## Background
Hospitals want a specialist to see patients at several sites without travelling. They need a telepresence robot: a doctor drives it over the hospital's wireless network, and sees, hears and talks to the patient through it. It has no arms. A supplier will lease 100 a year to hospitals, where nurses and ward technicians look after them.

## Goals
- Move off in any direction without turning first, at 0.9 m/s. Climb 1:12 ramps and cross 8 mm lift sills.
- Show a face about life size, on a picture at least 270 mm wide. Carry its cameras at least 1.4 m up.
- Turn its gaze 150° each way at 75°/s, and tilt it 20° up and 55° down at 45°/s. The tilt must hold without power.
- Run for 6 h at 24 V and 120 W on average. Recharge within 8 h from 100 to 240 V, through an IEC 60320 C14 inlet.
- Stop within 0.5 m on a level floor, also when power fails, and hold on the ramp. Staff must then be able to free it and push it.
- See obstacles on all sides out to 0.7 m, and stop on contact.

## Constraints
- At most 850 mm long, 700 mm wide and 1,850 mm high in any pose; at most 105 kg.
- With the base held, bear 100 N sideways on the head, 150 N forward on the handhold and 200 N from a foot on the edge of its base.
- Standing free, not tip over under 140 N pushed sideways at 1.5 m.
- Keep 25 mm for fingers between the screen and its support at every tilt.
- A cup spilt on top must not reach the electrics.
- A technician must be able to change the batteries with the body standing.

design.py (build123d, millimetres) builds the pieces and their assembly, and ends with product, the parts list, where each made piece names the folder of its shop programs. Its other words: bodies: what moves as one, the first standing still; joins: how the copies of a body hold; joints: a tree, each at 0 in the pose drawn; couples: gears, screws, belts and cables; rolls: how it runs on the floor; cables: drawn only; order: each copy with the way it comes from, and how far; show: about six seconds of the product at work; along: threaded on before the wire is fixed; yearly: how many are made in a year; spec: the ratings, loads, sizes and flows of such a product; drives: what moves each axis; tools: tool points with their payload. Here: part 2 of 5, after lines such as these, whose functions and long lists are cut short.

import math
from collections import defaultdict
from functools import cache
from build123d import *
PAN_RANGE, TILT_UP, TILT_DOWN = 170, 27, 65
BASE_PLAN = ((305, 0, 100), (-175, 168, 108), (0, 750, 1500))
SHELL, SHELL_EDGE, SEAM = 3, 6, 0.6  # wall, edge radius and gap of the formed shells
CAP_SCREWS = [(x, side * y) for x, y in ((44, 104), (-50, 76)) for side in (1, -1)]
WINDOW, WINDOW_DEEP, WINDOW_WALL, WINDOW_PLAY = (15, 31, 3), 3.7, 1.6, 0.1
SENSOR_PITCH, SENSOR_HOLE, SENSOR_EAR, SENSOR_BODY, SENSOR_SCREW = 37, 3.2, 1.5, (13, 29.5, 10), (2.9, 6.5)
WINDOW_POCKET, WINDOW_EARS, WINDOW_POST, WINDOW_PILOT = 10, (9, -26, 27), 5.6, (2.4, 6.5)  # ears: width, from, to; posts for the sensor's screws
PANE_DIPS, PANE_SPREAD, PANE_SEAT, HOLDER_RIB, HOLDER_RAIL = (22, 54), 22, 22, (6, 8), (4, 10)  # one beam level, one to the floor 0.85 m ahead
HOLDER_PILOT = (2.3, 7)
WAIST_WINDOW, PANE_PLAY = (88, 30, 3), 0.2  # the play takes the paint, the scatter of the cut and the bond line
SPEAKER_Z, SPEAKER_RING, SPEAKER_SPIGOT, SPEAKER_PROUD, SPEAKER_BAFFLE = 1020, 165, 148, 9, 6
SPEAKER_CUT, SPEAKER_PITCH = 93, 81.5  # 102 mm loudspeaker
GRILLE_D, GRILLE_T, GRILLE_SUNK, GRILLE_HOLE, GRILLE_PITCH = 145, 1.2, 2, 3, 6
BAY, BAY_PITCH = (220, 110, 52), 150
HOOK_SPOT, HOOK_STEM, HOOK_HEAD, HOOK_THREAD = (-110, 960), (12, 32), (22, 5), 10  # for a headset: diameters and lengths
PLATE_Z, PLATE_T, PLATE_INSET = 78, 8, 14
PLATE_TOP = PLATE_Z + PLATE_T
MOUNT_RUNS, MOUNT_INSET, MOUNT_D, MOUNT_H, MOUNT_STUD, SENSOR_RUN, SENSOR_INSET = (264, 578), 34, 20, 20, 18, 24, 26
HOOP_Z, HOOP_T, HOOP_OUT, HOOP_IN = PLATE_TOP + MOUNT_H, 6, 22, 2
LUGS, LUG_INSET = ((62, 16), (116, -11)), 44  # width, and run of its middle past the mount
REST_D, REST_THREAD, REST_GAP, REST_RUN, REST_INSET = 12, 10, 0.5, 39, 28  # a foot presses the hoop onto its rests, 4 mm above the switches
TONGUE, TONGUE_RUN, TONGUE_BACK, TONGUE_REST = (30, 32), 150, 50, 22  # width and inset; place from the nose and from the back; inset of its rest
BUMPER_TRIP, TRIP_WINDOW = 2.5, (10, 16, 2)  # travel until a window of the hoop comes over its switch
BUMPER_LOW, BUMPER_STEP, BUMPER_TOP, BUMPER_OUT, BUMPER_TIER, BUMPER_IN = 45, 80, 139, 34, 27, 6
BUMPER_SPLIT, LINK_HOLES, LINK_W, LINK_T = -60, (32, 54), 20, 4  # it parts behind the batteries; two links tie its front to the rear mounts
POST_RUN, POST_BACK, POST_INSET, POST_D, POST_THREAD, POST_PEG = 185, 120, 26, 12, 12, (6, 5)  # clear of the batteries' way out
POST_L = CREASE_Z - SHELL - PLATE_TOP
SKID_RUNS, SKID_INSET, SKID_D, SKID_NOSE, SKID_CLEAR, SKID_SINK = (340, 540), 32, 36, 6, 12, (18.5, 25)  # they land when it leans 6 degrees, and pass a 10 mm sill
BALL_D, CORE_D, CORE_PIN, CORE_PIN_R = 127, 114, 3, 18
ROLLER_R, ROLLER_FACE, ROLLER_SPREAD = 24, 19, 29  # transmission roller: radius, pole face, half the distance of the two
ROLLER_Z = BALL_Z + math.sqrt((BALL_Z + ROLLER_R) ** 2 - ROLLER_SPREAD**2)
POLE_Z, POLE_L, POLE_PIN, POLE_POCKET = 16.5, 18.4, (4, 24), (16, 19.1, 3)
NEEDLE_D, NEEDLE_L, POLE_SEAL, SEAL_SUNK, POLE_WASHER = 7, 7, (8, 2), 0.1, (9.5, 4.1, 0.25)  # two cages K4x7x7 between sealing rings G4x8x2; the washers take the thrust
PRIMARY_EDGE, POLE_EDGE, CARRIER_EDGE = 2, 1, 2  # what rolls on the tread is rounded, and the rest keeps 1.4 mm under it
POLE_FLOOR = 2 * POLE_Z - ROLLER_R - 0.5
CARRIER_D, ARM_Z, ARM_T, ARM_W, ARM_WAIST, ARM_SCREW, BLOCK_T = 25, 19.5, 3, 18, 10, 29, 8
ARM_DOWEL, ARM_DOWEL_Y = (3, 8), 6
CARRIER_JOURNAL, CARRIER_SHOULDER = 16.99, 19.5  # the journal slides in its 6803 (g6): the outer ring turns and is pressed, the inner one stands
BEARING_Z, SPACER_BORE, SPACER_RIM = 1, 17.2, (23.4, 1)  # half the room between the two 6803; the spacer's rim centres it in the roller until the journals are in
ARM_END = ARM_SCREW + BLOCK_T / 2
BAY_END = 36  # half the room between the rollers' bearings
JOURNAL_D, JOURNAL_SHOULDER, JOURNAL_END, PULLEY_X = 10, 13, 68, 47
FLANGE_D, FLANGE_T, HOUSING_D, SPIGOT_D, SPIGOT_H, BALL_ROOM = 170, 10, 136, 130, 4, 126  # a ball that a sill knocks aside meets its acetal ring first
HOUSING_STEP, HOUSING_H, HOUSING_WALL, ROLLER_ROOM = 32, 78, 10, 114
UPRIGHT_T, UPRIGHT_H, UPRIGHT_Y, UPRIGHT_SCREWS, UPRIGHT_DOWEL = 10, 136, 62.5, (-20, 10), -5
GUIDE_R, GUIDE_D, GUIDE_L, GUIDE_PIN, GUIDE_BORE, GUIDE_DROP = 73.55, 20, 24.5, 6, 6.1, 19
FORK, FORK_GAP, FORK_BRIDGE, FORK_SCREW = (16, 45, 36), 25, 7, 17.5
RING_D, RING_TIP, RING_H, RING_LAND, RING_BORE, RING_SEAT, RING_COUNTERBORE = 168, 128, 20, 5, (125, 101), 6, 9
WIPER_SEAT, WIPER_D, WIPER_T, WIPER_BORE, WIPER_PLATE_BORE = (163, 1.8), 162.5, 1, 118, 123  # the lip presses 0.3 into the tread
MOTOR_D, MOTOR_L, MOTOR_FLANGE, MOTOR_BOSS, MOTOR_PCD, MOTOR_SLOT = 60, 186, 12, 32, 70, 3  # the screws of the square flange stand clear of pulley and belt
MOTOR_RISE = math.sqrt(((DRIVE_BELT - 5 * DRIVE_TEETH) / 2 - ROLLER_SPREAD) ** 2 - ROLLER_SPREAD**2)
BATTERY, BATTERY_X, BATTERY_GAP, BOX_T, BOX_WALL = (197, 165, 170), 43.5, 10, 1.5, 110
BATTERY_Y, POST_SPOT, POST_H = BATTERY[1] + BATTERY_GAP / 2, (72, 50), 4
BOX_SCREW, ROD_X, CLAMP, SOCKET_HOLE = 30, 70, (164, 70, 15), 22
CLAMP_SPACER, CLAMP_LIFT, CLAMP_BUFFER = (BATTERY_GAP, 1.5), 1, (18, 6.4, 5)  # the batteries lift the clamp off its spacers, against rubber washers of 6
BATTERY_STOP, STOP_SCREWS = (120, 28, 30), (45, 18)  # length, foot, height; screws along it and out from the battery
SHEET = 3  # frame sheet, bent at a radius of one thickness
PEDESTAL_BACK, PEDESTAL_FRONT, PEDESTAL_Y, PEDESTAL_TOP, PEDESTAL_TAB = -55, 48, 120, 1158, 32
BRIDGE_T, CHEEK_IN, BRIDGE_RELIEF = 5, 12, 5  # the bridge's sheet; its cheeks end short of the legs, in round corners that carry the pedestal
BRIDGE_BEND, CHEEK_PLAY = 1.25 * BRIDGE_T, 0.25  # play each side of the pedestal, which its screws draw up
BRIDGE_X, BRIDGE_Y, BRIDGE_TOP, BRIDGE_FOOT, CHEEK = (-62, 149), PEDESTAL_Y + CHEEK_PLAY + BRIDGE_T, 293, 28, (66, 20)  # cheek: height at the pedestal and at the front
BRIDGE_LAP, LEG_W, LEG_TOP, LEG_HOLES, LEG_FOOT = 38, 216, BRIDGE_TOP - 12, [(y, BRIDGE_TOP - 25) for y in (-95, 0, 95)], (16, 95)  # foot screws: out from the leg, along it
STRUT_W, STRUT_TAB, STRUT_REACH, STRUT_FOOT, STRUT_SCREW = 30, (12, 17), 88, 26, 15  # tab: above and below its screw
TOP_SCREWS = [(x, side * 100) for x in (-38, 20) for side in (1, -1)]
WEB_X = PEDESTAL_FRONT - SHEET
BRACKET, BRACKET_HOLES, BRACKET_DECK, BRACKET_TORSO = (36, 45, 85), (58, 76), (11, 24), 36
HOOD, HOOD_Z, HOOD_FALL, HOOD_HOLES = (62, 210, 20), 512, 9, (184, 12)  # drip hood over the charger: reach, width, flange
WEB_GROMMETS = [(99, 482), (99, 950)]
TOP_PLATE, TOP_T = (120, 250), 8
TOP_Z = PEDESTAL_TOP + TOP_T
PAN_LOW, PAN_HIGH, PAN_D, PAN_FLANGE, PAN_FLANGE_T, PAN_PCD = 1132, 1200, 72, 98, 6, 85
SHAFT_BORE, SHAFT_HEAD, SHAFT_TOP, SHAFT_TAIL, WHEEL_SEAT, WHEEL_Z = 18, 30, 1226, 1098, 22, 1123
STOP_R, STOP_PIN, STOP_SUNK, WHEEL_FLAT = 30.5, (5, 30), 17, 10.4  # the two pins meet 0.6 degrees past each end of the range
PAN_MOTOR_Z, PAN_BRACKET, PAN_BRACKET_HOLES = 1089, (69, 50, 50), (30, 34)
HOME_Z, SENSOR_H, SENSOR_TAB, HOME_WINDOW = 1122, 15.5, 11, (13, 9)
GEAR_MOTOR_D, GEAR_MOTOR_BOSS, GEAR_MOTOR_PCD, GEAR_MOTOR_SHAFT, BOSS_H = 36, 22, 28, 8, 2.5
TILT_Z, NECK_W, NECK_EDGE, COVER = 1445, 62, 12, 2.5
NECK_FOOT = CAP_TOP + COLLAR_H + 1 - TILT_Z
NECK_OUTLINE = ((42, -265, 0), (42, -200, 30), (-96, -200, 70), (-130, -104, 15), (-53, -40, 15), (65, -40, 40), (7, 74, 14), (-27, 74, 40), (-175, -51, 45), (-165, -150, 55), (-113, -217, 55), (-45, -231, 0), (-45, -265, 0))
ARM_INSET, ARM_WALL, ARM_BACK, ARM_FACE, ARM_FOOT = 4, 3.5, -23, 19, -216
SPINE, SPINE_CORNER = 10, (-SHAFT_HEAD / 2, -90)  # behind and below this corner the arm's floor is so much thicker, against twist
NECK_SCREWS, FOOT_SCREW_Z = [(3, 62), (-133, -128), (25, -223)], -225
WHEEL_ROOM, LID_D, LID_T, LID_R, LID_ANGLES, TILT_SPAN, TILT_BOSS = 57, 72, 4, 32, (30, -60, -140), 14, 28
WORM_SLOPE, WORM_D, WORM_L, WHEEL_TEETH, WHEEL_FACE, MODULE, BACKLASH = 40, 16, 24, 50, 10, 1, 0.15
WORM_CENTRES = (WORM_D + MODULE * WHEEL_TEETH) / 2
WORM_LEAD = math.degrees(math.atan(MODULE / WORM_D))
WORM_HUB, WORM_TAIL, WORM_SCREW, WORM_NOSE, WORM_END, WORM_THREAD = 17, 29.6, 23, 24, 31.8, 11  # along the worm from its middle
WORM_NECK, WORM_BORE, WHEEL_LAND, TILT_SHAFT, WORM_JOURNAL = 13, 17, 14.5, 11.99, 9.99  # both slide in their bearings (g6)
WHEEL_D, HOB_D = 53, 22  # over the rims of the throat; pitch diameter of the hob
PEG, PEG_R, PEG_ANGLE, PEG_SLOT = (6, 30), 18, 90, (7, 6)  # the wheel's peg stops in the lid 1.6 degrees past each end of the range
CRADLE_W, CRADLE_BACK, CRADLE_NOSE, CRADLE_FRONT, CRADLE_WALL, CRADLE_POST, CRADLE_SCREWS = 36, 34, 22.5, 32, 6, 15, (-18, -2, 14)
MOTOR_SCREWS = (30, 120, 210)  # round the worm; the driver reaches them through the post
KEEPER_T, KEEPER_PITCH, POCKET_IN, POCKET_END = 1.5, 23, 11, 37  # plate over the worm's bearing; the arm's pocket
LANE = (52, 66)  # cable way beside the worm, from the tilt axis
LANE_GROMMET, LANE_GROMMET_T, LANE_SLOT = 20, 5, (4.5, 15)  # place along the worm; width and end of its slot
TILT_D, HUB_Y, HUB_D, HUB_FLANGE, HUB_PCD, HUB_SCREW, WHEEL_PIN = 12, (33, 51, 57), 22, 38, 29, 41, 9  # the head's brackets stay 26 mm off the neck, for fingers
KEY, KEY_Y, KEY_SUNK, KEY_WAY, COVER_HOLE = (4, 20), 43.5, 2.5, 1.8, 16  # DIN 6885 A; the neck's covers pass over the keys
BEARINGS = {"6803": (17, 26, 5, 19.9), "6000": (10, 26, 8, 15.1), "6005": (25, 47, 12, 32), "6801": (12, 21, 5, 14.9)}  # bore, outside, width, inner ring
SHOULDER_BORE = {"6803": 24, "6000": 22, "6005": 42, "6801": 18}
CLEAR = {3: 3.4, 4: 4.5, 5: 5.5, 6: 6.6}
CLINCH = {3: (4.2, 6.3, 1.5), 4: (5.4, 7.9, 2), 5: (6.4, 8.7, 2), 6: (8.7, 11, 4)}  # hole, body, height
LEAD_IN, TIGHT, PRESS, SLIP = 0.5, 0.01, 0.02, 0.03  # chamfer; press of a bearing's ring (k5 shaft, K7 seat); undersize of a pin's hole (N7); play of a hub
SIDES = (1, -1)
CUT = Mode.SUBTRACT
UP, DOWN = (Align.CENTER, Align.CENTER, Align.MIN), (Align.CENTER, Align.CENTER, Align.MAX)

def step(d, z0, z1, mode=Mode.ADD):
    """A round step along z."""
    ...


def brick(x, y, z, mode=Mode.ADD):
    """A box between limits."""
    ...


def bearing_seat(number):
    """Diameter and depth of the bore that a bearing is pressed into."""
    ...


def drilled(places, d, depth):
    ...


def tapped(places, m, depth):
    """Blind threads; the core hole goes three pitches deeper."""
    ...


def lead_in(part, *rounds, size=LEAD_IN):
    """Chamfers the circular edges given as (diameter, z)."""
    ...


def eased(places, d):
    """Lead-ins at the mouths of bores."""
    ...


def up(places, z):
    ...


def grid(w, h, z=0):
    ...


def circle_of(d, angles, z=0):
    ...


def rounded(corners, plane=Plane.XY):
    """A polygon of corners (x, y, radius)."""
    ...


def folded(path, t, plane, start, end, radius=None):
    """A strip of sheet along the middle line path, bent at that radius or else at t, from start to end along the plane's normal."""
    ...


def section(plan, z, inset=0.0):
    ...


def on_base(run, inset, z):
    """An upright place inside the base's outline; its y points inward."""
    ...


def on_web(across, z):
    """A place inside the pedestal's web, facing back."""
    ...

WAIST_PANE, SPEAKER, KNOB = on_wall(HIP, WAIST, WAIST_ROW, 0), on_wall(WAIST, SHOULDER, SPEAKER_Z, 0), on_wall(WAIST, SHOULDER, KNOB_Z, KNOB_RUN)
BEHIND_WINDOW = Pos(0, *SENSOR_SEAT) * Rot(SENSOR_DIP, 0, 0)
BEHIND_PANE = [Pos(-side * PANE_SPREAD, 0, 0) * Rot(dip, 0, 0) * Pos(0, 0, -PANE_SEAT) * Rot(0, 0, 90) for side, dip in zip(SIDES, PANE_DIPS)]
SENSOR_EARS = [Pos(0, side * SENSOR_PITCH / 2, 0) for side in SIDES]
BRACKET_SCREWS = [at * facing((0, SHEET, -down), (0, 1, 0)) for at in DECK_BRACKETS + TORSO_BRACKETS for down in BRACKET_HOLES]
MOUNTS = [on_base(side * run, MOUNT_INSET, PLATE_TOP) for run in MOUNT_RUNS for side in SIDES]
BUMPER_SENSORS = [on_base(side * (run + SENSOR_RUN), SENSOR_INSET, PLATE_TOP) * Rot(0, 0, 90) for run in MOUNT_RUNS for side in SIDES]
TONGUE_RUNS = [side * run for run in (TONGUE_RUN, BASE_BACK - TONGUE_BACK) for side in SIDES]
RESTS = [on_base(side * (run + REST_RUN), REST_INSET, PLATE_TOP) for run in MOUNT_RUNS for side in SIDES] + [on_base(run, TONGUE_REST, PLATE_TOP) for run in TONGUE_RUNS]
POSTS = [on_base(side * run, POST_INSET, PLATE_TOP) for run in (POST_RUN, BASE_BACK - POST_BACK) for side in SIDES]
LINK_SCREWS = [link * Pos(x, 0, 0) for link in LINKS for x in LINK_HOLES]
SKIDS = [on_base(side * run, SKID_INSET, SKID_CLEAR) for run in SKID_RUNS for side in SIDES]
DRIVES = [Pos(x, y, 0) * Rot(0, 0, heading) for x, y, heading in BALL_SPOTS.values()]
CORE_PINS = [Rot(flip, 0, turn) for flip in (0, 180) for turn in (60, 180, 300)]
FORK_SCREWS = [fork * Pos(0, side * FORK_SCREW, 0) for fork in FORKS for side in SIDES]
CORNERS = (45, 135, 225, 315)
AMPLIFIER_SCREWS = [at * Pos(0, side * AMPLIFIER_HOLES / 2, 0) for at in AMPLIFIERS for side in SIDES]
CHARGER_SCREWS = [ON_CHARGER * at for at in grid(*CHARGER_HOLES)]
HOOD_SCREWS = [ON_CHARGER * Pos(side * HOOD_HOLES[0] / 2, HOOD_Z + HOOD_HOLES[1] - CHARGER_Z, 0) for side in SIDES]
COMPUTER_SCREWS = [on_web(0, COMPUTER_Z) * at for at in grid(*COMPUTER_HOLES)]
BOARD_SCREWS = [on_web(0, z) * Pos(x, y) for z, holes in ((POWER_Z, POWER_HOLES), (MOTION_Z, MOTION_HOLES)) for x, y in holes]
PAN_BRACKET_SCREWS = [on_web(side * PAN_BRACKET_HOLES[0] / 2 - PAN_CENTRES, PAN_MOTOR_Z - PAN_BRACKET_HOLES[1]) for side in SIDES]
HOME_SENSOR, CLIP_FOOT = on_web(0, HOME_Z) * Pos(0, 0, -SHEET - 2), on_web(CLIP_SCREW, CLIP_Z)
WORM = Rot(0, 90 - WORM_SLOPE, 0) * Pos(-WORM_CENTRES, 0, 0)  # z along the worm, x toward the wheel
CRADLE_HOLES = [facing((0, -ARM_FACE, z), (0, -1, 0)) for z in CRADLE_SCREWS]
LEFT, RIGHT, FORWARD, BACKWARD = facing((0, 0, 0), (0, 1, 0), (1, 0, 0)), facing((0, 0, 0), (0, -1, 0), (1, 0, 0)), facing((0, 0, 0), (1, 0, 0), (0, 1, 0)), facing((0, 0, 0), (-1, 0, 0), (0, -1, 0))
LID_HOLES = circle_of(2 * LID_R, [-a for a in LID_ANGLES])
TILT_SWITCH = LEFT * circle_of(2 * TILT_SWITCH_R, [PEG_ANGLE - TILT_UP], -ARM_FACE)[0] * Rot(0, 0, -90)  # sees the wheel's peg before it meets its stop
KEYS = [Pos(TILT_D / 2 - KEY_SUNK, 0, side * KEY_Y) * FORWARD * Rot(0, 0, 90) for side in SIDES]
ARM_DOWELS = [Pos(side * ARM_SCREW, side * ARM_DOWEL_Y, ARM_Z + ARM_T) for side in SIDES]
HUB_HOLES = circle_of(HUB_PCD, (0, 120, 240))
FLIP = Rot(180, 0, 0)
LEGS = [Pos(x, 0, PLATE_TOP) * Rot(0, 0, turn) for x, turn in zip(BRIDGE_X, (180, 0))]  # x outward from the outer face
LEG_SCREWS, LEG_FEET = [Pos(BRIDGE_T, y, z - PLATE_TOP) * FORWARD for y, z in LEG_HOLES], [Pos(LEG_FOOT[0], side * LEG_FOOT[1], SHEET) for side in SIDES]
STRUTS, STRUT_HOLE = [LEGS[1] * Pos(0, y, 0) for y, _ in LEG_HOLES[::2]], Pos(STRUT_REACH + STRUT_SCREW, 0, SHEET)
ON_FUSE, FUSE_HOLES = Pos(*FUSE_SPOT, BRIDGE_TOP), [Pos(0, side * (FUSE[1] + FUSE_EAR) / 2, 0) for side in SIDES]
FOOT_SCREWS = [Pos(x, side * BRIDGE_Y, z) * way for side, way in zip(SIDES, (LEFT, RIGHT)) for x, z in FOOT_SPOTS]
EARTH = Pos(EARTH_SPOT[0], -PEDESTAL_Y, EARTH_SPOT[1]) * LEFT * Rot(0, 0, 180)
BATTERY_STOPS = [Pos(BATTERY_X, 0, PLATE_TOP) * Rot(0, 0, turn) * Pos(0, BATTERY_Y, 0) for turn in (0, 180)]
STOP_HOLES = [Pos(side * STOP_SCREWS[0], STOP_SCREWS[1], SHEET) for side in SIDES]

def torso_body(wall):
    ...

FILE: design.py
@cache
def make_sensor_window():
    """Its back is drawn along the sensor's beam, with two posts that the sensor is screwed to."""
    (w, h, r), (ear, low, high), beam = WINDOW, WINDOW_EARS, Plane(BEHIND_WINDOW).z_dir
    back, slant, draft = -WINDOW_DEEP - WINDOW_WALL, beam / beam.Z, 0.6
    seats = [BEHIND_WINDOW * at for at in SENSOR_EARS]
    with BuildPart() as posts:
        with BuildSketch(*map(Plane, seats)):
            Circle(WINDOW_POST / 2)
        extrude(amount=SENSOR_PITCH, taper=-draft)
        split(bisect_by=Plane.XY.offset(back), keep=Keep.BOTTOM)
    with BuildPart() as pocket:
        for deep, wider in ((0, 0), (WINDOW_DEEP, 0.1)):
            with BuildSketch(Plane(Vector(0, -0.5, -WINDOW_WALL) - slant * deep)):
                RectangleRounded(WINDOW_POCKET + 2 * wider, h - 2 * WINDOW_WALL - 1 + 2 * wider, r - WINDOW_WALL + wider)
        loft(ruled=True)
        fillet(pocket.faces().sort_by(Axis.Z)[-1].edges(), WINDOW_WALL / 2)
    with BuildPart() as window:
        with BuildSketch(Plane.XY.offset(-WINDOW_DEEP)):
            RectangleRounded(w, h, r)
        extrude(amount=WINDOW_DEEP, taper=draft)
        with BuildSketch(Plane.XY.offset(-WINDOW_DEEP)):  # ears that lie behind the shell
            RectangleRounded(w, h, r)
            with Locations((0, (low + high) / 2)):
                RectangleRounded(ear, high - low, r)
        extrude(amount=WINDOW_WALL * slant.length, dir=-beam)
        add(pocket.part, mode=CUT)
        add(posts.part)
        drilled([seat * FLIP for seat in seats], *WINDOW_PILOT)
    return window.part


@cache
def make_sensor_holder():  # bonded behind the waist window
    (w, h, _), (rib, seat), (rail, deep) = WAIST_WINDOW, HOLDER_RIB, HOLDER_RAIL
    edge, web = h / 2 - 2, PANE_SPREAD - SENSOR_PITCH / 2
    with BuildPart() as holder:
        brick((2 - w / 2, w / 2 - 2), (-edge, rail - edge), (-deep, 0))
        brick((-web, web), (-edge, edge), (-deep / 2, 0))
        for ear in (at * hole for at in BEHIND_PANE for hole in SENSOR_EARS):
            top, bottom = ((ear * Pos(side * seat / 2, 0, 0)).position for side in SIDES)
            with BuildSketch(Plane.YZ.offset(ear.position.X)):
                Polygon((-edge, 0), (-edge, -deep), (bottom.Y, bottom.Z), (top.Y, top.Z), (edge, -rail), (edge, 0), align=None)
            extrude(amount=rib / 2, both=True)
            drilled([ear * FLIP], *HOLDER_PILOT)
    return holder.part


@cache
def make_waist_window():
    with BuildPart() as pane:
        with BuildSketch():
            RectangleRounded(*WAIST_WINDOW)
        extrude(amount=SHELL)
    return pane.part


@cache
def make_speaker_ring():
    with BuildPart() as ring:
        step(SPEAKER_RING, -SPEAKER_BAFFLE - 2, SPEAKER_PROUD)
        fillet(ring.edges().group_by(Axis.Z)[-1], 5)
        add(SPEAKER.inverse() * torso_body(-0.1), mode=CUT)  # its back follows the chest
        step(SPEAKER_SPIGOT, -SPEAKER_BAFFLE - 3, 2)
        step(SPEAKER_SPIGOT - 7, -SPEAKER_BAFFLE, SPEAKER_PROUD, CUT)
        step(GRILLE_D + 0.3, SPEAKER_PROUD - GRILLE_SUNK - GRILLE_T, SPEAKER_PROUD, CUT)
        step(SPEAKER_CUT + 0.5, -SPEAKER_BAFFLE - 3, 0, CUT)
        with GridLocations(SPEAKER_PITCH, SPEAKER_PITCH, 2, 2):
            step(9, -SPEAKER_BAFFLE - 10, -SPEAKER_BAFFLE)
        drilled(grid(SPEAKER_PITCH, SPEAKER_PITCH, -SPEAKER_BAFFLE), 2.8, 10)
    return ring.part


@cache
def make_grille():
    rows = range(-15, 16)
    spots = [(GRILLE_PITCH * (i + j % 2 / 2), GRILLE_PITCH * j * math.sqrt(3) / 2) for i in rows for j in rows]
    holes = [Wire.make_circle(GRILLE_HOLE / 2, Plane((x, y, 0))) for x, y in spots if math.hypot(x, y) < GRILLE_D / 2 - 5]
    with BuildPart() as grille:
        extrude(Face(Wire.make_circle(GRILLE_D / 2), holes), amount=GRILLE_T, dir=(0, 0, 1))
    return grille.part


@cache
def make_accessory_bay():
    w, h, deep = BAY
    with BuildPart() as bay:
        with BuildSketch(Plane.XZ.offset(-h / 2)):
            add(rounded([(-w / 2, 0, 0), (w / 2, 0, 0), (w / 2, deep, 20), (-w / 2, deep, 20)]))
        extrude(amount=h)
        offset(amount=-COVER, openings=bay.faces().sort_by(Axis.Y)[-1])
        with Locations(*[(side * BAY_PITCH / 2, 0, 0) for side in SIDES]):
            step(11, 0, 10)
            step(5, 0, 8, CUT)
    return bay.part


@cache
def make_headset_hook():
    (stem, long), (head, thick) = HOOK_STEM, HOOK_HEAD
    with BuildPart() as hook:
        step(stem, 0, long)
        step(head, long, long + thick)
        lead_in(hook, (stem, 0), (head, long), (head, long + thick), size=1)
        tapped([FLIP], 4, HOOK_THREAD)
    return hook.part


# ---------------------------------------------------------------- base plate and bumper


@cache
def make_base_plate():
    top = lambda at: Pos(at.position.X, at.position.Y, PLATE_T)
    with BuildPart() as plate:
        extrude(section(BASE_PLAN, 0, PLATE_INSET), amount=PLATE_T, dir=(0, 0, 1))
        drilled(map(top, DRIVES), SPIGOT_D + 0.4, PLATE_T)
        drilled([top(drive * at) for drive in DRIVES for at in FORK_SCREWS] + [top(at) for at in POSTS + RESTS], CLEAR[5], PLATE_T)
        drilled(map(top, MOUNTS), CLEAR[6], PLATE_T)
        drilled([top(at * Pos(SENSOR_TAB, 0, 0)) for at in BUMPER_SENSORS], 3, PLATE_T)
        drilled([Pos(BATTERY_X + side * BOX_SCREW, 0, PLATE_T) for side in SIDES] + [top(stop * at) for stop in BATTERY_STOPS for at in STOP_HOLES], 5, PLATE_T)
        drilled([top(leg * at) for leg in LEGS for at in LEG_FEET] + [top(at * STRUT_HOLE) for at in STRUTS] + [Pos(BATTERY_X + side * ROD_X, 0, PLATE_T) for side in SIDES], 6, PLATE_T)
        drilled(map(top, SKIDS), 6, PLATE_T)
    return plate.part


@cache
def make_skid():  # stands clear of the floor, and lands before the robot can tip sideways
    high = PLATE_Z - SKID_CLEAR
    with BuildPart() as skid:
        step(SKID_D, 0, high)
        lead_in(skid, (SKID_D, 0), size=SKID_NOSE)
        step(CLEAR[6], 0, high, CUT)
        drilled([FLIP], *SKID_SINK)
    return skid.part


@cache
def whole_hoop():
    with BuildPart() as hoop:
        with BuildSketch():
            add(section(BASE_PLAN, 0, -HOOP_OUT))
            add(section(BASE_PLAN, 0, -HOOP_IN), mode=CUT)
            for run, (wide, past) in zip(MOUNT_RUNS, LUGS):
                with Locations(*[on_base(side * (run + past), LUG_INSET, 0) for side in SIDES]):
                    RectangleRounded(wide, LUG_INSET + HOOP_OUT - 8, 6, align=(Align.CENTER, Align.MAX))
            with Locations(*[on_base(run, TONGUE[1], 0) for run in TONGUE_RUNS]):
                RectangleRounded(TONGUE[0], TONGUE[1] + HOOP_OUT - 8, 6, align=(Align.CENTER, Align.MAX))
            for at, angle in zip(BUMPER_SENSORS, (45, -45, 135, -135)):  # each switch answers to a push from its own corner
                with Locations(Pos(at.position.X, at.position.Y) * Rot(0, 0, angle) * Pos(BUMPER_TRIP + TRIP_WINDOW[0] / 2, 0)):
                    RectangleRounded(*TRIP_WINDOW, mode=CUT)
        extrude(amount=HOOP_T)
        drilled([Pos(0, 0, HOOP_T - PLATE_TOP) * at for at in MOUNTS], CLEAR[6], HOOP_T)
        drilled(up(LINK_SCREWS, -HOOP_Z), 6, HOOP_T)
    return hoop.part


@cache
def bumper_body():
    """A thick roll over a narrower one, round the base's outline."""
    nose, mid = BASE_PLAN[0][0] + BASE_PLAN[0][2], HOOP_Z + HOOP_T / 2
    with BuildPart() as body:
        with BuildSketch(Plane(origin=(nose, 0, 0), x_dir=(1, 0, 0), z_dir=(0, -1, 0))):
            with BuildLine():
                upper = RadiusArc((BUMPER_OUT, mid), (BUMPER_IN, BUMPER_TOP), -BUMPER_OUT)
                Polyline(upper @ 1, (2 - BUMPER_IN, BUMPER_TOP), (-BUMPER_IN, mid), (3 - BUMPER_IN, BUMPER_LOW), (BUMPER_IN, BUMPER_LOW))
                lower = RadiusArc((BUMPER_IN, BUMPER_LOW), (BUMPER_TIER - 3, BUMPER_STEP), -BUMPER_OUT)
                RadiusArc(lower @ 1, (BUMPER_OUT, mid), -BUMPER_OUT - 14)
            make_face()
        sweep(path=section(BASE_PLAN, mid).outer_wire())
    return body.part


def bumper_half(whole, side):
    """What lies before (1) or behind (-1) the bumper's joint."""
    with BuildPart() as half:
        add(whole)
        split(bisect_by=Plane((BUMPER_SPLIT + side * SEAM / 2, 0, 0), z_dir=(side, 0, 0)))
    return half.part


@cache
def whole_bumper():
    with BuildPart() as bumper:
        add(bumper_body())
        add(Pos(0, 0, HOOP_Z) * whole_hoop(), mode=CUT)
    return bumper.part


@cache
def make_bumper_hoop():
    return bumper_half(whole_hoop(), 1)


@cache
def make_rear_hoop():
    return bumper_half(whole_hoop(), -1)


@cache
def make_bumper():
    return bumper_half(whole_bumper(), 1)


@cache
def make_rear_bumper():
    return bumper_half(whole_bumper(), -1)


@cache
def make_hoop_link():
    with BuildPart() as link:
        with BuildSketch():
            SlotCenterPoint((LINK_HOLES[-1] / 2, 0), (0, 0), LINK_W)
        extrude(amount=LINK_T)
        drilled([Pos(x, 0, LINK_T) for x in (0, *LINK_HOLES)], CLEAR[6], LINK_T)
    return link.part


@cache
def make_bumper_rest():
    high = MOUNT_H - REST_GAP
    with BuildPart() as rest:
        step(REST_D, 0, high)
        lead_in(rest, (REST_D, 0), (REST_D, high))
        tapped([FLIP], 5, REST_THREAD)
    return rest.part


@cache
def make_skirt_post():
    with BuildPart() as post:
        step(POST_D, 0, POST_L)
        step(POST_PEG[0], POST_L, POST_L + POST_PEG[1])
        lead_in(post, (POST_D, 0), (POST_D, POST_L), (POST_PEG[0], POST_L + POST_PEG[1]))
        tapped([FLIP], 5, POST_THREAD)
    return post.part


# ---------------------------------------------------------------- ball drive


@cache
def make_ball_core():
    with BuildPart() as core:
        Sphere(CORE_D / 2)
    return core.part


@cache
def make_ball(stock=0):
    """The tread is bonded to its core, and turned true once the holes of the pins that held the core are filled."""
    with BuildPart() as ball:
        Sphere(BALL_D / 2 + stock)
        Sphere(CORE_D / 2, mode=CUT)
        drilled([at * Pos(CORE_PIN_R, 0, BALL_D) for at in CORE_PINS], CORE_PIN, CORE_D)
    return ball.part


@cache
def make_tread_plug():
    with BuildPart() as plug:
        with Locations((CORE_PIN_R, 0)):
            step(CORE_PIN, 0, BALL_D)
        Sphere(BALL_D / 2, rotation=(0, 0, 180), mode=Mode.INTERSECT)
        Sphere(CORE_D / 2, rotation=(0, 0, 180), mode=CUT)
    return plug.part


def upright_spots(heights):
    return [Pos(side * UPRIGHT_Y, height, 0) for height in heights for side in SIDES]


@cache
def make_drive_housing():
    half, back, axes = HOUSING_D / 2, -BAY_END - HOUSING_WALL, ROLLER_Z - PLATE_TOP
    mouth, (seat, deep) = Pos(BAY_END, 0, axes) * FORWARD, bearing_seat("6000")
    with BuildPart() as housing:
        step(SPIGOT_D, -SPIGOT_H, 0)
        step(FLANGE_D, 0, FLANGE_T)
        cheeks = rounded([(BAY_END, half, 0), (back, half, 10), (back, -half, 10), (BAY_END, -half, 0)])
        with BuildSketch(Plane.XY.offset(FLANGE_T)) as barrel:
            Circle(half)
            add(cheeks)
            fillet([v for v in barrel.vertices() if abs(math.hypot(v.X, v.Y) - half) < 0.01 and 1 < abs(v.Y) < half - 1], 8.5)
        extrude(amount=HOUSING_STEP - FLANGE_T)
        extrude(Pos(0, 0, HOUSING_STEP) * cheeks, amount=HOUSING_H - HOUSING_STEP, dir=(0, 0, 1))
        room = ROLLER_ROOM / 2
        extrude(rounded([(half, room, 0), (-BAY_END, room, 6), (-BAY_END, -room, 6), (half, -room, 0)], Plane.XY.offset(HOUSING_STEP)), amount=HOUSING_H, dir=(0, 0, 1), mode=CUT)
        step(BALL_ROOM, -SPIGOT_H, HOUSING_STEP + 1, CUT)
        lead_in(housing, (SPIGOT_D, -SPIGOT_H), (BALL_ROOM, -SPIGOT_H))
        drilled([Pos(0, 0, FLANGE_T) * at for at in FORK_SCREWS], CLEAR[5], FLANGE_T)
        seats = [Pos(-BAY_END, side * ROLLER_SPREAD, axes) * FORWARD for side in SIDES]
        drilled(seats, seat, deep)
        drilled(seats, SHOULDER_BORE["6000"], HOUSING_WALL)
        eased(seats, seat)
        tapped([mouth * at for at in upright_spots(UPRIGHT_SCREWS)], 5, 12)
        drilled([mouth * at for at in upright_spots([UPRIGHT_DOWEL])], 4 - PRESS, 9)
    return housing.part


@cache
def make_upright_plate():
    seat, deep = bearing_seat("6000")
    foot = PLATE_TOP + HOUSING_STEP - ROLLER_Z
    with BuildPart() as plate:
        with BuildSketch():
            with Locations((0, foot + UPRIGHT_H / 2)):
                RectangleRounded(HOUSING_D, UPRIGHT_H, 3)
            with Locations((0, MOTOR_RISE)):  # slots that tension the belt
                SlotCenterToCenter(MOTOR_SLOT, MOTOR_BOSS + 0.2, rotation=90, mode=CUT)
                with PolarLocations(MOTOR_PCD / 2, 4, 45, rotate=False):
                    SlotCenterToCenter(MOTOR_SLOT, CLEAR[5], rotation=90, mode=CUT)
        extrude(amount=UPRIGHT_T)
        with Locations(*[(side * ROLLER_SPREAD, 0, 0) for side in SIDES]):
            step(seat, 0, deep, CUT)
            step(SHOULDER_BORE["6000"], 0, UPRIGHT_T, CUT)
        lead_in(plate, (seat, 0))
        drilled([at * FLIP for at in upright_spots(UPRIGHT_SCREWS)], CLEAR[5], UPRIGHT_T)
        drilled([at * FLIP for at in upright_spots([UPRIGHT_DOWEL])], 4 + PRESS, UPRIGHT_T)
    return plate.part


@cache
def make_primary_roller():
    seat, _ = bearing_seat("6803")
    with BuildPart() as roller:
        Sphere(ROLLER_R)
        Cylinder(ROLLER_R + 1, 2 * ROLLER_FACE, mode=Mode.INTERSECT)
        fillet([edge for face in roller.faces().filter_by(GeomType.PLANE) for edge in face.edges()], PRIMARY_EDGE)
        step(SHOULDER_BORE["6803"], -ROLLER_FACE, ROLLER_FACE, CUT)
        for side in SIDES:
            step(seat, side * BEARING_Z, side * ROLLER_FACE, CUT)
        lead_in(roller, (seat, ROLLER_FACE), (seat, -ROLLER_FACE))
    return roller.part


@cache
def make_bearing_spacer():
    """Lies between the inner rings, so that the carriers' screws don't load the balls."""
    rim, thick = SPACER_RIM
    with BuildPart() as spacer:
        step(CARRIER_SHOULDER, -BEARING_Z, BEARING_Z)
        step(rim, -thick / 2, thick / 2)
        step(SPACER_BORE, -BEARING_Z, BEARING_Z, CUT)
    return spacer.part


@cache
def make_pole_roller():
    """A barrel that completes the primary roller's sphere over the pole."""
    half = POLE_L / 2
    end = math.sqrt(ROLLER_R**2 - half**2) - POLE_Z
    bore, (seat, deep) = (NEEDLE_D + PRESS) / 2, POLE_SEAL
    with BuildPart() as roller:
        with BuildSketch(Plane.XZ) as barrel:
            with BuildLine():
                ThreePointArc((end, -half), (ROLLER_R - POLE_Z, 0), (end, half))
                Polyline((end, half), (bore, half), (bore, -half), (end, -half))
            make_face()
            fillet(barrel.vertices().group_by(Axis.X)[-1], POLE_EDGE)
        revolve(axis=Axis.Z)
        drilled(up([Pos(), FLIP], half), seat - PRESS, deep + SEAL_SUNK)
        lead_in(roller, (seat - PRESS, half), (seat - PRESS, -half), size=0.2)
    return roller.part


@cache
def make_pole_carrier():
    top, seat = ARM_Z + ARM_T, BEARING_Z + BEARINGS["6803"][2]
    edge = [(CARRIER_D / 2, ARM_WAIST / 2), (ARM_END - BLOCK_T, ARM_W / 2), (ARM_END, ARM_W / 2)]
    arm = [(x, -y) for x, y in edge] + edge[::-1]
    with BuildPart() as carrier:
        step(CARRIER_JOURNAL, 0.2, seat)
        step(CARRIER_SHOULDER, seat, seat + 0.5)
        step(CARRIER_D, seat + 0.5, ARM_Z)
        lead_in(carrier, (CARRIER_JOURNAL, 0.2))
        for side in SIDES:
            split(bisect_by=Plane((0, side * (CARRIER_D / 2 - CARRIER_EDGE), ARM_Z), z_dir=(0, -side, -1)))
        with BuildSketch(Plane.XY.offset(ARM_Z)):
            Polygon(*arm, *[(-x, -y) for x, y in arm], align=None)
        extrude(amount=ARM_T)
        with BuildSketch(Plane.XY.offset(POLE_FLOOR)):
            RectangleRounded(*POLE_POCKET)
        extrude(amount=top, mode=CUT)
        drilled([Pos(side * ARM_SCREW, 0, top) for side in SIDES], CLEAR[4], ARM_T)
        drilled(ARM_DOWELS, ARM_DOWEL[0] + TIGHT, ARM_T)
        drilled([Pos(0, CARRIER_D / 2, POLE_Z) * LEFT], POLE_PIN[0] - PRESS, CARRIER_D)
    return carrier.part


def journal(end):
    """One end of a transmission roller's frame: the block for the carriers' arms, and its shaft."""
    seat = BAY_END + BEARINGS["6000"][2]
    with BuildPart() as piece:
        brick((-ARM_Z, ARM_Z), (-ARM_W / 2, ARM_W / 2), (ARM_END - BLOCK_T, ARM_END))
        step(JOURNAL_SHOULDER, ARM_END, BAY_END)
        step(JOURNAL_D + TIGHT, BAY_END, seat)
        if end > seat:
            step(JOURNAL_D - SLIP, seat, end)
        chamfer(piece.edges().sort_by(Axis.Z)[-1], LEAD_IN)
        ends = [Pos(ARM_Z, 0, ARM_SCREW) * FORWARD, Pos(-ARM_Z, 0, ARM_SCREW) * BACKWARD]
        tapped(ends, 4, 9)
        drilled([at * Pos(-ARM_DOWEL_Y, 0, 0) for at in ends], ARM_DOWEL[0] - PRESS, ARM_DOWEL[1])
    return piece.part


@cache
def make_drive_journal():
    with BuildPart() as piece:
        add(journal(JOURNAL_END))
        brick((JOURNAL_D / 2 - 1, JOURNAL_D), (-JOURNAL_D, JOURNAL_D), (PULLEY_X, JOURNAL_END), CUT)  # flat for the set screw
    return piece.part


@cache
def make_idle_journal():
    return journal(BAY_END + BEARINGS["6000"][2])


@cache
def make_guide_fork():
    thick, wide, high = FORK
    with BuildPart() as fork:
        Box(*FORK, align=DOWN)
        extrude(rounded([(y * FORK_GAP / 2, z, r) for y, z, r in ((1, -high - 1, 0), (1, -FORK_BRIDGE, 4.5), (-1, -FORK_BRIDGE, 4.5), (-1, -high - 1, 0))], Plane.YZ), amount=thick, both=True, mode=CUT)
        tapped([Pos(0, side * FORK_SCREW, 0) for side in SIDES], 5, 9)
        tapped([Pos(0, FORK_SCREW, -high) * FLIP], 4, 8)
        drilled([Pos(0, wide / 2, -GUIDE_DROP) * LEFT], GUIDE_PIN - PRESS, wide)
    return fork.part


@cache
def make_guide_roller():
    with BuildPart() as roller:
        Cylinder(GUIDE_D / 2, GUIDE_L)
        chamfer(roller.edges().filter_by(GeomType.CIRCLE), 2)
        Cylinder(GUIDE_BORE / 2, GUIDE_L, mode=CUT)
    return roller.part


@cache
def make_retainer_ring():
    screws = [at * FLIP for at in FORK_SCREWS[::2]]
    with BuildPart() as ring:
        with BuildSketch(Plane.XZ):
            Polygon((RING_BORE[0] / 2, 0), (RING_BORE[1] / 2, -RING_H), (RING_TIP / 2, -RING_H), (RING_D / 2, -RING_LAND), (RING_D / 2, 0), align=None)
        revolve(axis=Axis.Z)
        drilled([Pos(0, 0, -RING_H) * at for at in screws], CLEAR[4], RING_H)
        drilled([Pos(0, 0, -RING_H) * at for at in screws], RING_COUNTERBORE, RING_H - RING_SEAT)
        drilled([Pos()], *WIPER_SEAT)
    return ring.part


def wiper_disc(bore):
    with BuildPart() as disc:
        step(WIPER_D, 0, WIPER_T)
        step(bore, 0, WIPER_T, CUT)
        drilled(up(FORK_SCREWS[::2], WIPER_T), CLEAR[4], WIPER_T)
    return disc.part


@cache
def make_wiper():
    """Strips water and lint off the ball, below the guide rollers."""
    return wiper_disc(WIPER_BORE)


@cache
def make_wiper_plate():
    return wiper_disc(WIPER_PLATE_BORE)


# ---------------------------------------------------------------- battery box and frame


def channel(half, base, rim, t):
    """The middle line of a U, from its outer half width, the outer face of its base, and its rim."""
    floor = base + math.copysign(t / 2, rim - base)
    return [(t / 2 - half, rim), (t / 2 - half, floor), (half - t / 2, floor), (half - t / 2, rim)]


@cache
def make_battery_box():
    """Open to both sides, where the batteries slide out."""
    with BuildPart() as box:
        add(folded(channel(BATTERY[0] / 2 + 1.5 + BOX_T, 0, BOX_WALL, BOX_T), BOX_T, Plane.XZ, 3 - BATTERY_Y, BATTERY_Y - 3))
        drilled([Pos(side * BOX_SCREW, 0, BOX_T) for side in SIDES], CLEAR[5], BOX_T)
        drilled([Pos(side * ROD_X, 0, BOX_T) for side in SIDES], CLEAR[6], BOX_T)
    return box.part


@cache
def make_battery_clamp():
    long, wide, high = CLAMP
    with BuildPart() as clamp:
        add(folded(channel(wide / 2, 0, high, BOX_T), BOX_T, Plane.YZ, -long / 2, long / 2))
        drilled([Pos(side * ROD_X, 0, BOX_T) for side in SIDES], CLEAR[6], BOX_T)
    return clamp.part


@cache
def make_clamp_spacer():
    """Keeps the clamp up while the batteries are out; they are pushed in against it."""
    d, wall = CLAMP_SPACER
    with BuildPart() as spacer:
        step(d, 0, BATTERY[2] - CLAMP_LIFT)
        step(d - 2 * wall, 0, BATTERY[2], CUT)
    return spacer.part


@cache
def make_battery_stop():
    long, foot, high = BATTERY_STOP
    with BuildPart() as stop:
        add(folded([(SHEET / 2, high), (SHEET / 2, SHEET / 2), (foot, SHEET / 2)], SHEET, Plane.YZ, -long / 2, long / 2))
        with BuildSketch(*map(Plane, STOP_HOLES)):  # slots that take up the battery's width
            SlotCenterToCenter(3, CLEAR[5], rotation=90)
        extrude(amount=-SHEET, mode=CUT)
    return stop.part

@cache
def make_bridge():
    """Spans the batteries on two legs; the pedestal is bolted between its cheeks."""
    (back, front), t, (high, low) = BRIDGE_X, BRIDGE_T, (BRIDGE_TOP + rise for rise in CHEEK)
    foot, middle, start, end = BRIDGE_TOP - BRIDGE_LAP, (back + front) / 2, back + CHEEK_IN, front - CHEEK_IN
    with BuildPart() as bridge:
        add(folded(channel(BRIDGE_Y, BRIDGE_TOP - t, high, t), t, Plane.YZ, start, end, BRIDGE_BEND))
        side_view = [(start, foot, 0), (end, foot, 0), (end, low, 8), (PEDESTAL_FRONT, high, 20), (start, high, 8)]
        extrude(rounded(side_view, Plane.XZ), amount=BRIDGE_Y, both=True, mode=Mode.INTERSECT)
        add(folded([(middle + x, z) for x, z in channel(front + t - middle, BRIDGE_TOP, foot, t)], t, Plane.XZ, -LEG_W / 2, LEG_W / 2, BRIDGE_BEND))
        corners = [(x, side * LEG_W / 2, BRIDGE_TOP) for x in (start, end) for side in SIDES]
        fillet([bridge.edges().filter_by(Axis.Z).sort_by_distance(corner)[0] for corner in corners], BRIDGE_RELIEF)
        drilled([Pos(BATTERY_X + side * ROD_X, 0, BRIDGE_TOP) for side in SIDES], SOCKET_HOLE, t)  # over the battery clamp's nuts
        drilled(FOOT_SCREWS + [leg * at for leg in LEGS for at in LEG_SCREWS], CLEAR[6], t)
        drilled([ON_FUSE * at for at in FUSE_HOLES], CLINCH[4][0], t)
    return bridge.part


@cache
def make_bridge_leg():
    t = SHEET
    with BuildPart() as leg:
        add(folded([(-t / 2, LEG_TOP - PLATE_TOP), (-t / 2, t / 2), (BRIDGE_FOOT, t / 2)], t, Plane.XZ, -LEG_W / 2, LEG_W / 2))
        drilled(up(LEG_SCREWS, -BRIDGE_T), CLINCH[6][0], t)
        drilled(LEG_FEET, CLEAR[6], t)
    return leg.part


@cache
def make_bridge_strut():
    """Braces the bridge fore and aft, and leaves its sides open for the batteries."""
    t, screw = SHEET, LEG_SCREWS[1] * Pos(0, 0, SHEET)
    (above, below), x, z = STRUT_TAB, BRIDGE_T + t / 2, screw.position.Z
    with BuildPart() as strut:
        add(folded([(x, z + above), (x, z - below), (STRUT_REACH, t / 2), (STRUT_REACH + STRUT_FOOT, t / 2)], t, Plane.XZ, -STRUT_W / 2, STRUT_W / 2))
        drilled([screw, STRUT_HOLE], CLEAR[6], t)
    return strut.part


@cache
def make_pedestal():
    t, wall = SHEET, PEDESTAL_Y - SHEET / 2
    head = PEDESTAL_TOP - t / 2
    with BuildPart() as pedestal:
        add(folded([(x, y) for y, x in channel(PEDESTAL_Y, PEDESTAL_FRONT, PEDESTAL_BACK, t)], t, Plane.XY, BRIDGE_TOP + 2 * t, PEDESTAL_TOP - 2 * t))
        brick((WEB_X, PEDESTAL_FRONT), (5 * t - PEDESTAL_Y, PEDESTAL_Y - 5 * t), (BRIDGE_TOP, BRIDGE_TOP + 2 * t))  # it stands on this edge
        for side in SIDES:
            tabs = [(side * wall, head - PEDESTAL_TAB), (side * wall, head), (side * (PEDESTAL_Y - PEDESTAL_TAB), head)]
            add(folded(tabs, t, Plane.YZ, PEDESTAL_BACK, PEDESTAL_FRONT - 4 * t))
        drilled(up(FOOT_SCREWS, -BRIDGE_T - CHEEK_PLAY), CLINCH[6][0], t)
        drilled([Pos(x, y, PEDESTAL_TOP) for x, y in TOP_SCREWS] + [CLIP_FOOT], CLINCH[5][0], t)
        drilled(AMPLIFIER_SCREWS + CHARGER_SCREWS + HOOD_SCREWS + COMPUTER_SCREWS + up(BRACKET_SCREWS, -t), CLINCH[4][0], t)
        drilled([EARTH * FLIP], 4, t)
        drilled(BOARD_SCREWS, CLINCH[3][0], t)
        drilled([on_web(SENSOR_TAB, HOME_Z)], 3, t)
        with BuildSketch(Plane(on_web(0, HOME_Z))):
            RectangleRounded(*HOME_WINDOW, 0.5)
        extrude(amount=-t, mode=CUT)
        drilled([on_web(*spot) for spot in WEB_GROMMETS], 20, t)
        with BuildSketch(*map(Plane, PAN_BRACKET_SCREWS)):  # slots that tension the pan belt
            SlotCenterToCenter(4, CLEAR[4])
        extrude(amount=-t, mode=CUT)
    return pedestal.part


@cache
def make_drip_hood():
    (reach, wide, flange), web = HOOD, PEDESTAL_FRONT + BOX_T / 2
    with BuildPart() as hood:
        add(folded([(web, HOOD_Z + flange), (web, HOOD_Z), (web + reach, HOOD_Z - HOOD_FALL)], BOX_T, Plane.XZ, -wide / 2, wide / 2))
        drilled(up(HOOD_SCREWS, BOX_T), CLEAR[4], BOX_T)
    return hood.part


@cache
def make_shell_bracket():
    wide, out, long = BRACKET
    with BuildPart() as bracket:
        add(folded([(SHEET / 2, -long), (SHEET / 2, -SHEET / 2), (out, -SHEET / 2)], SHEET, Plane.YZ, -wide / 2, wide / 2))
        drilled([Pos(0, SHEET, -down) * LEFT for down in BRACKET_HOLES], CLEAR[4], SHEET)
        drilled([Pos(0, BRACKET_TORSO, 0)], CLEAR[4], SHEET)
        drilled([Pos(side * BRACKET_DECK[0], BRACKET_DECK[1], 0) for side in SIDES], CLINCH[4][0], SHEET)
    return bracket.part


# ---------------------------------------------------------------- pan unit


@cache
def make_top_plate():
    with BuildPart() as plate:
        with BuildSketch():
            RectangleRounded(*TOP_PLATE, 10)
        extrude(amount=TOP_T)
        step(PAN_D + 0.3, 0, TOP_T, CUT)
        drilled(circle_of(PAN_PCD, CORNERS, TOP_T), 5, TOP_T)
        drilled([Pos(x, y, TOP_T) for x, y in TOP_SCREWS], CLEAR[5], TOP_T)
        drilled([Pos(x, y, TOP_T) for x, y in CAP_SCREWS], 4, TOP_T)
    return plate.part


@cache
def make_pan_housing():
    seat, wide = bearing_seat("6005")
    low, high = PAN_LOW - TOP_Z, PAN_HIGH - TOP_Z
    with BuildPart() as housing:
        step(PAN_D, low, high)
        step(PAN_FLANGE, 0, PAN_FLANGE_T)
        step(SHOULDER_BORE["6005"], low, high, CUT)
        step(seat, low, low + wide, CUT)
        step(seat, high - wide, high, CUT)
        lead_in(housing, (seat, low), (seat, high), (PAN_D, low), (PAN_D, high))
        drilled(circle_of(PAN_PCD, CORNERS, PAN_FLANGE_T), CLEAR[5], PAN_FLANGE_T)
        drilled([Pos(-STOP_R, 0, low) * FLIP], STOP_PIN[0] - PRESS, STOP_SUNK + 2)
    return housing.part


@cache
def make_pan_shaft():
    seat = BEARINGS["6005"][0]
    tail, wheel, low, high, top = (z - TOP_Z for z in (SHAFT_TAIL, WHEEL_Z, PAN_LOW, PAN_HIGH, SHAFT_TOP))
    with BuildPart() as shaft:
        step(WHEEL_SEAT - SLIP, tail, wheel)
        step(seat, wheel, low)  # M25 x 1.5
        step(seat + TIGHT, low, high)
        step(SHAFT_HEAD - SLIP, high, top)
        step(SHAFT_BORE, tail, top, CUT)
        lead_in(shaft, (WHEEL_SEAT - SLIP, tail), (seat, wheel), (SHAFT_HEAD - SLIP, top), (SHAFT_BORE, tail), (SHAFT_BORE, top))
        brick((-seat, -WHEEL_FLAT), (-seat, seat), (tail, wheel - 1), CUT)  # flat for the set screw
        drilled([Pos(0, SHAFT_HEAD / 2, TILT_Z + FOOT_SCREW_Z - TOP_Z) * LEFT], 5, SHAFT_HEAD)
    return shaft.part


@cache
def make_pan_bracket():
    reach, wide, high = PAN_BRACKET
    with BuildPart() as bracket:
        add(folded([(WEB_X - reach, SHEET / 2), (WEB_X - SHEET / 2, SHEET / 2), (WEB_X - SHEET / 2, -high)], SHEET, Plane.XZ, -wide / 2, wide / 2))
        step(GEAR_MOTOR_BOSS + 0.2, 0, SHEET, CUT)
        drilled(circle_of(GEAR_MOTOR_PCD, (0, 90, 180, 270), SHEET), 3.2, SHEET)
        drilled([Pos(WEB_X, side * PAN_BRACKET_HOLES[0] / 2, -PAN_BRACKET_HOLES[1]) * FORWARD for side in SIDES], CLINCH[4][0], SHEET)
    return bracket.part


# ---------------------------------------------------------------- neck


def neck_side(inset=0):
    """The neck's side view, in a sketch's own plane."""
    with BuildSketch() as view:
        add(rounded(NECK_OUTLINE))
        if inset:
            offset(amount=-inset)
    return view.sketch


def along_worm(out, along):
    """A point of the side view, so far out from the tilt axis and along the worm."""
    point = (WORM * Pos(WORM_CENTRES - out, 0, along)).position
    return point.X, point.Z


@cache
def arm_pocket(deep):
    """Room for the wheel, the worm drive and the cables, with the corners that an 8 mm cutter leaves; its deep part spares the spine."""
    with BuildSketch() as pocket:
        Polygon(along_worm(POCKET_IN, 27), along_worm(90, 27), (-200, 20), (-200, ARM_FOOT), (0, ARM_FOOT), (0, -100), along_worm(POCKET_IN, -90), align=None)
        add(neck_side(ARM_INSET + ARM_WALL), mode=Mode.INTERSECT)
        Circle(WHEEL_ROOM / 2)
        Polygon(along_worm(POCKET_IN, 0), along_worm(POCKET_IN, POCKET_END), along_worm(LANE[1], POCKET_END), along_worm(LANE[1], 0), align=None)
        mouth = LANE_GROMMET + LANE_GROMMET_T  # the cable way's outer wall ends square, level with its grommet
        Polygon(along_worm(LANE[0], 0), along_worm(LANE[0], 60), along_worm(90, 60), along_worm(90, mouth), along_worm(LANE[1], mouth), along_worm(LANE[1], 0), align=None)
        with Locations((0, ARM_FOOT)):  # open above the pan shaft, so that the plugs come straight up
            Rectangle(SHAFT_HEAD, SHAFT_HEAD, align=(Align.CENTER, Align.MIN))
        with Locations(NECK_SCREWS[1]):
            Circle(6, mode=CUT)
        if deep:
            with Locations(SPINE_CORNER):
                Rectangle(200, 200, align=(Align.MAX, Align.MAX), mode=CUT)
        offset(amount=-4.2)
        offset(amount=4.2)
    return pocket.sketch


@cache
def make_neck_arm():
    seat, wide = bearing_seat("6801")
    with BuildPart() as arm:
        extrude(Plane.XZ.offset(-ARM_FACE) * neck_side(ARM_INSET), amount=ARM_FACE - ARM_BACK, dir=(0, -1, 0))
        split(bisect_by=Plane.XY.offset(NECK_FOOT))
        heel, toe = (Vector(x, 0, z) for x, z, _ in NECK_OUTLINE[-3:-1])
        split(bisect_by=Plane(origin=toe, z_dir=(toe - heel).cross(Vector(0, 1, 0))).offset(ARM_INSET))
        extrude(Plane.XZ.offset(-ARM_FACE) * arm_pocket(deep=False), amount=2 * ARM_FACE - SPINE, dir=(0, -1, 0), mode=CUT)
        extrude(Plane.XZ.offset(-ARM_FACE) * arm_pocket(deep=True), amount=2 * ARM_FACE, dir=(0, -1, 0), mode=CUT)
        with Locations(LEFT):
            step(TILT_BOSS, ARM_BACK, -TILT_SPAN)
            step(seat, -TILT_SPAN - wide, -TILT_SPAN, CUT)
            step(SHOULDER_BORE["6801"], ARM_BACK, -TILT_SPAN, CUT)
        step(SHAFT_HEAD, NECK_FOOT, SHAFT_TOP - TILT_Z, CUT)
        step(SHAFT_BORE + 4, NECK_FOOT, ARM_FOOT + 1, CUT)
        lead_in(arm, (SHAFT_HEAD, NECK_FOOT))
        eased([Pos(0, -TILT_SPAN, 0) * LEFT], seat)
        drilled([Pos(0, ARM_FACE, FOOT_SCREW_Z) * LEFT], CLEAR[5], ARM_FACE - ARM_BACK)
        drilled([Pos(0, ARM_BACK, FOOT_SCREW_Z) * RIGHT], 10, -ARM_BACK - ARM_FACE)
        drilled([Pos(x, ARM_FACE, z) * LEFT for x, z in NECK_SCREWS], CLEAR[4], ARM_FACE - ARM_BACK)
        tapped([Pos(0, ARM_FACE, 0) * LEFT * at for at in LID_HOLES], 3, 8)
        drilled([TILT_SWITCH * Pos(SENSOR_TAB, 0, 0)], 3, -ARM_BACK - ARM_FACE)
        drilled([WORM * at * Pos(0, 0, -ARM_BACK - ARM_FACE) for at in CRADLE_HOLES], 5, -ARM_BACK - ARM_FACE)  # oversize, to set the mesh
    return arm.part


@cache
def make_gear_lid():
    seat, wide = bearing_seat("6801")
    inner = TILT_SPAN - ARM_FACE
    with BuildPart() as lid:
        step(LID_D, 0, LID_T)
        step(WHEEL_ROOM - 0.06, inner, 0)
        step(seat, inner, inner + wide, CUT)
        step(SHOULDER_BORE["6801"], inner, LID_T, CUT)
        lead_in(lid, (seat, inner), (WHEEL_ROOM - 0.06, inner), (LID_D, LID_T))
        drilled([Pos(0, 0, LID_T) * at for at in LID_HOLES], CLEAR[3], LID_T)
        with BuildSketch(Plane.XY.offset(inner)):  # the slot's ends are the hard stops
            SlotArc(Edge.make_circle(PEG_R, start_angle=PEG_ANGLE - TILT_UP, end_angle=PEG_ANGLE + TILT_DOWN), PEG_SLOT[0])
        extrude(amount=PEG_SLOT[1], mode=CUT)
    return lid.part


@cache
def make_worm_cradle():
    seat, _ = bearing_seat("6000")
    half, post = CRADLE_W / 2, CRADLE_POST
    with BuildPart() as cradle:
        brick((-half, CRADLE_WALL), (-ARM_FACE, CRADLE_WALL - ARM_FACE), (-CRADLE_BACK, CRADLE_FRONT))
        brick((-half, half), (-ARM_FACE, half), (-CRADLE_BACK, CRADLE_WALL - CRADLE_BACK))
        brick((-post, post), (-ARM_FACE, post), (CRADLE_NOSE, CRADLE_FRONT))
        fillet([e for e in cradle.edges().filter_by(Axis.Y) if abs(e.center().X - CRADLE_WALL) < 1e-3 and CRADLE_WALL - CRADLE_BACK <= e.center().Z <= CRADLE_NOSE], 3.2)
        step(GEAR_MOTOR_BOSS + 0.1, -CRADLE_BACK, CRADLE_WALL - CRADLE_BACK, CUT)
        step(seat, WORM_NOSE, CRADLE_FRONT, CUT)
        step(SHOULDER_BORE["6000"], CRADLE_NOSE, WORM_NOSE, CUT)
        lead_in(cradle, (seat, CRADLE_FRONT))
        tapped(grid(KEEPER_PITCH, KEEPER_PITCH, CRADLE_FRONT), 3, 6)
        drilled(circle_of(GEAR_MOTOR_PCD, MOTOR_SCREWS, CRADLE_FRONT), 3.2, CRADLE_FRONT + CRADLE_BACK)
        drilled(CRADLE_HOLES, 4, CRADLE_WALL)
    return cradle.part


@cache
def make_bearing_keeper():
    with BuildPart() as keeper:
        with BuildSketch():
            RectangleRounded(2 * CRADLE_POST, 2 * CRADLE_POST, 3)
            Circle(SHOULDER_BORE["6000"] / 2, mode=CUT)
        extrude(amount=KEEPER_T)
        drilled(grid(KEEPER_PITCH, KEEPER_PITCH, KEEPER_T), CLEAR[3], KEEPER_T)
    return keeper.part


@cache
def make_worm():  # one start, right-handed
    lead, flank = math.pi * MODULE, math.tan(math.radians(20))
    root, tip = WORM_D / 2 - 1.25 * MODULE, WORM_D / 2 + MODULE
    half = lambda r: lead / 4 + (r - WORM_D / 2) * flank
    with BuildPart() as turn:
        with BuildSketch(Plane.XZ):
            Polygon((root, -half(root)), (tip + 0.3, -half(tip + 0.3)), (tip + 0.3, half(tip + 0.3)), (root, half(root)), align=None)
        sweep(path=Helix(lead, lead, WORM_D / 2, mode=Mode.PRIVATE), is_frenet=True)
    with BuildPart() as worm:
        step(2 * tip, -WORM_L / 2, WORM_L / 2)
        lead_in(worm, (2 * tip, -WORM_L / 2), (2 * tip, WORM_L / 2), size=tip - WORM_NECK / 2)
        for k in range(-5, 5):
            add(Pos(0, 0, k * lead) * turn.part, mode=CUT)
        step(WORM_NECK, -WORM_HUB, -WORM_L / 2)
        step(2 * tip, -WORM_TAIL, -WORM_HUB)
        step(WORM_NECK, WORM_L / 2, WORM_NOSE)
        step(WORM_JOURNAL, WORM_NOSE, WORM_END)
        step(GEAR_MOTOR_SHAFT, -WORM_TAIL, WORM_BORE - WORM_TAIL, CUT)
        lead_in(worm, (WORM_JOURNAL, WORM_END))
        tapped([Pos(0, 0, WORM_END)], 4, WORM_THREAD)
        drilled([Pos(tip, 0, -WORM_SCREW) * FORWARD], 4, tip - 2)
    return worm.part


def wheel_gap():
    """One involute gap of the worm wheel, on x; it curves round the worm and leans with its thread."""
    pitch = MODULE * WHEEL_TEETH / 2
    base, root, tip = pitch * math.cos(math.radians(20)), pitch - 1.25 * MODULE, WHEEL_D / 2
    roll = lambda r: math.sqrt((r / base) ** 2 - 1) - math.acos(base / r)
    gap = lambda r: (math.pi * MODULE + 2 * BACKLASH) / (4 * pitch) + roll(r) - roll(pitch)
    flanks = [[(r * math.cos(gap(r)), side * r * math.sin(gap(r))) for r in (root, pitch, tip)] for side in SIDES]
    hob = Axis((pitch + HOB_D / 2, 0, 0), (0, 1, 0))
    with BuildPart() as cut:
        with BuildSketch():
            with BuildLine():
                for flank in flanks:
                    ThreePointArc(*flank)
                for k in (0, -1):
                    Line(flanks[0][k], flanks[1][k])
            make_face()
        revolve(axis=hob, revolution_arc=90)
    return Rot(-WORM_LEAD, 0, 0) * cut.part.rotate(hob, -45)


@cache
def make_worm_wheel():
    gap = wheel_gap()
    with BuildPart() as wheel:
        step(WHEEL_D, -WHEEL_FACE / 2, WHEEL_FACE / 2)
        Torus(WORM_CENTRES, WORM_D / 2 - MODULE, mode=CUT)
        with PolarLocations(0, WHEEL_TEETH):
            add(gap, mode=CUT)
        step(HUB_D, 1 - TILT_SPAN, TILT_SPAN - 1)
        step(WHEEL_LAND, -TILT_SPAN, TILT_SPAN)
        step(TILT_D, -TILT_SPAN, TILT_SPAN, CUT)
        lead_in(wheel, (TILT_D, -TILT_SPAN), (TILT_D, TILT_SPAN), size=0.3)
        drilled([Pos(HUB_D / 2, 0, WHEEL_PIN) * FORWARD], 4 - PRESS, HUB_D)
        drilled(circle_of(2 * PEG_R, [PEG_ANGLE], WHEEL_FACE / 2), PEG[0] - PRESS, WHEEL_FACE)
    return wheel.part


@cache
def make_tilt_shaft():
    end = HUB_Y[2]
    with BuildPart() as shaft:
        step(TILT_SHAFT, -end, end)
        lead_in(shaft, (TILT_SHAFT, -end), (TILT_SHAFT, end))
        drilled([Pos(TILT_D / 2, 0, WHEEL_PIN) * FORWARD], 4, TILT_D)
        with BuildSketch(*map(Plane, KEYS)):
            SlotOverall(KEY[1], KEY[0] - TIGHT)
        extrude(amount=KEY[0], mode=CUT)
    return shaft.part


@cache
def make_tilt_hub():
    start, flange, end = HUB_Y
    with BuildPart() as hub:
        step(HUB_D, start, flange)
        step(HUB_FLANGE, flange, end)
        step(TILT_D, start, end, CUT)
        lead_in(hub, (TILT_D, start), (HUB_FLANGE, end), (HUB_D, start))
        drilled([Pos(0, 0, end) * at for at in HUB_HOLES], 4, end - flange)
        brick((0, TILT_D / 2 + KEY_WAY), (-KEY[0] / 2, KEY[0] / 2), (start, end), CUT)
        drilled([Pos(-HUB_D / 2, 0, HUB_SCREW) * BACKWARD], 4, HUB_D / 2)
    return hub.part


@cache
def neck_body(wall):
    with BuildPart() as body:
        extrude(Plane.XZ * neck_side(wall), amount=NECK_W / 2 - wall, both=True)
        sides = body.faces().filter_by(Axis.Y)
        fillet([e for face in sides for e in face.edges() if e.bounding_box().max.Z > NECK_FOOT - 20], NECK_EDGE - wall)
    return body.part


@cache
def make_neck_grommet():  # slips over the row of leads where they leave for the head
    with BuildPart() as grommet:
        with BuildSketch():
            Rectangle(LANE[1] - LANE[0], 2 * ARM_FACE)
            SlotCenterPoint((0, -ARM_FACE), (0, LANE_SLOT[1] - LANE_SLOT[0] / 2), LANE_SLOT[0], mode=CUT)
        extrude(amount=LANE_GROMMET_T)
    return grommet.part
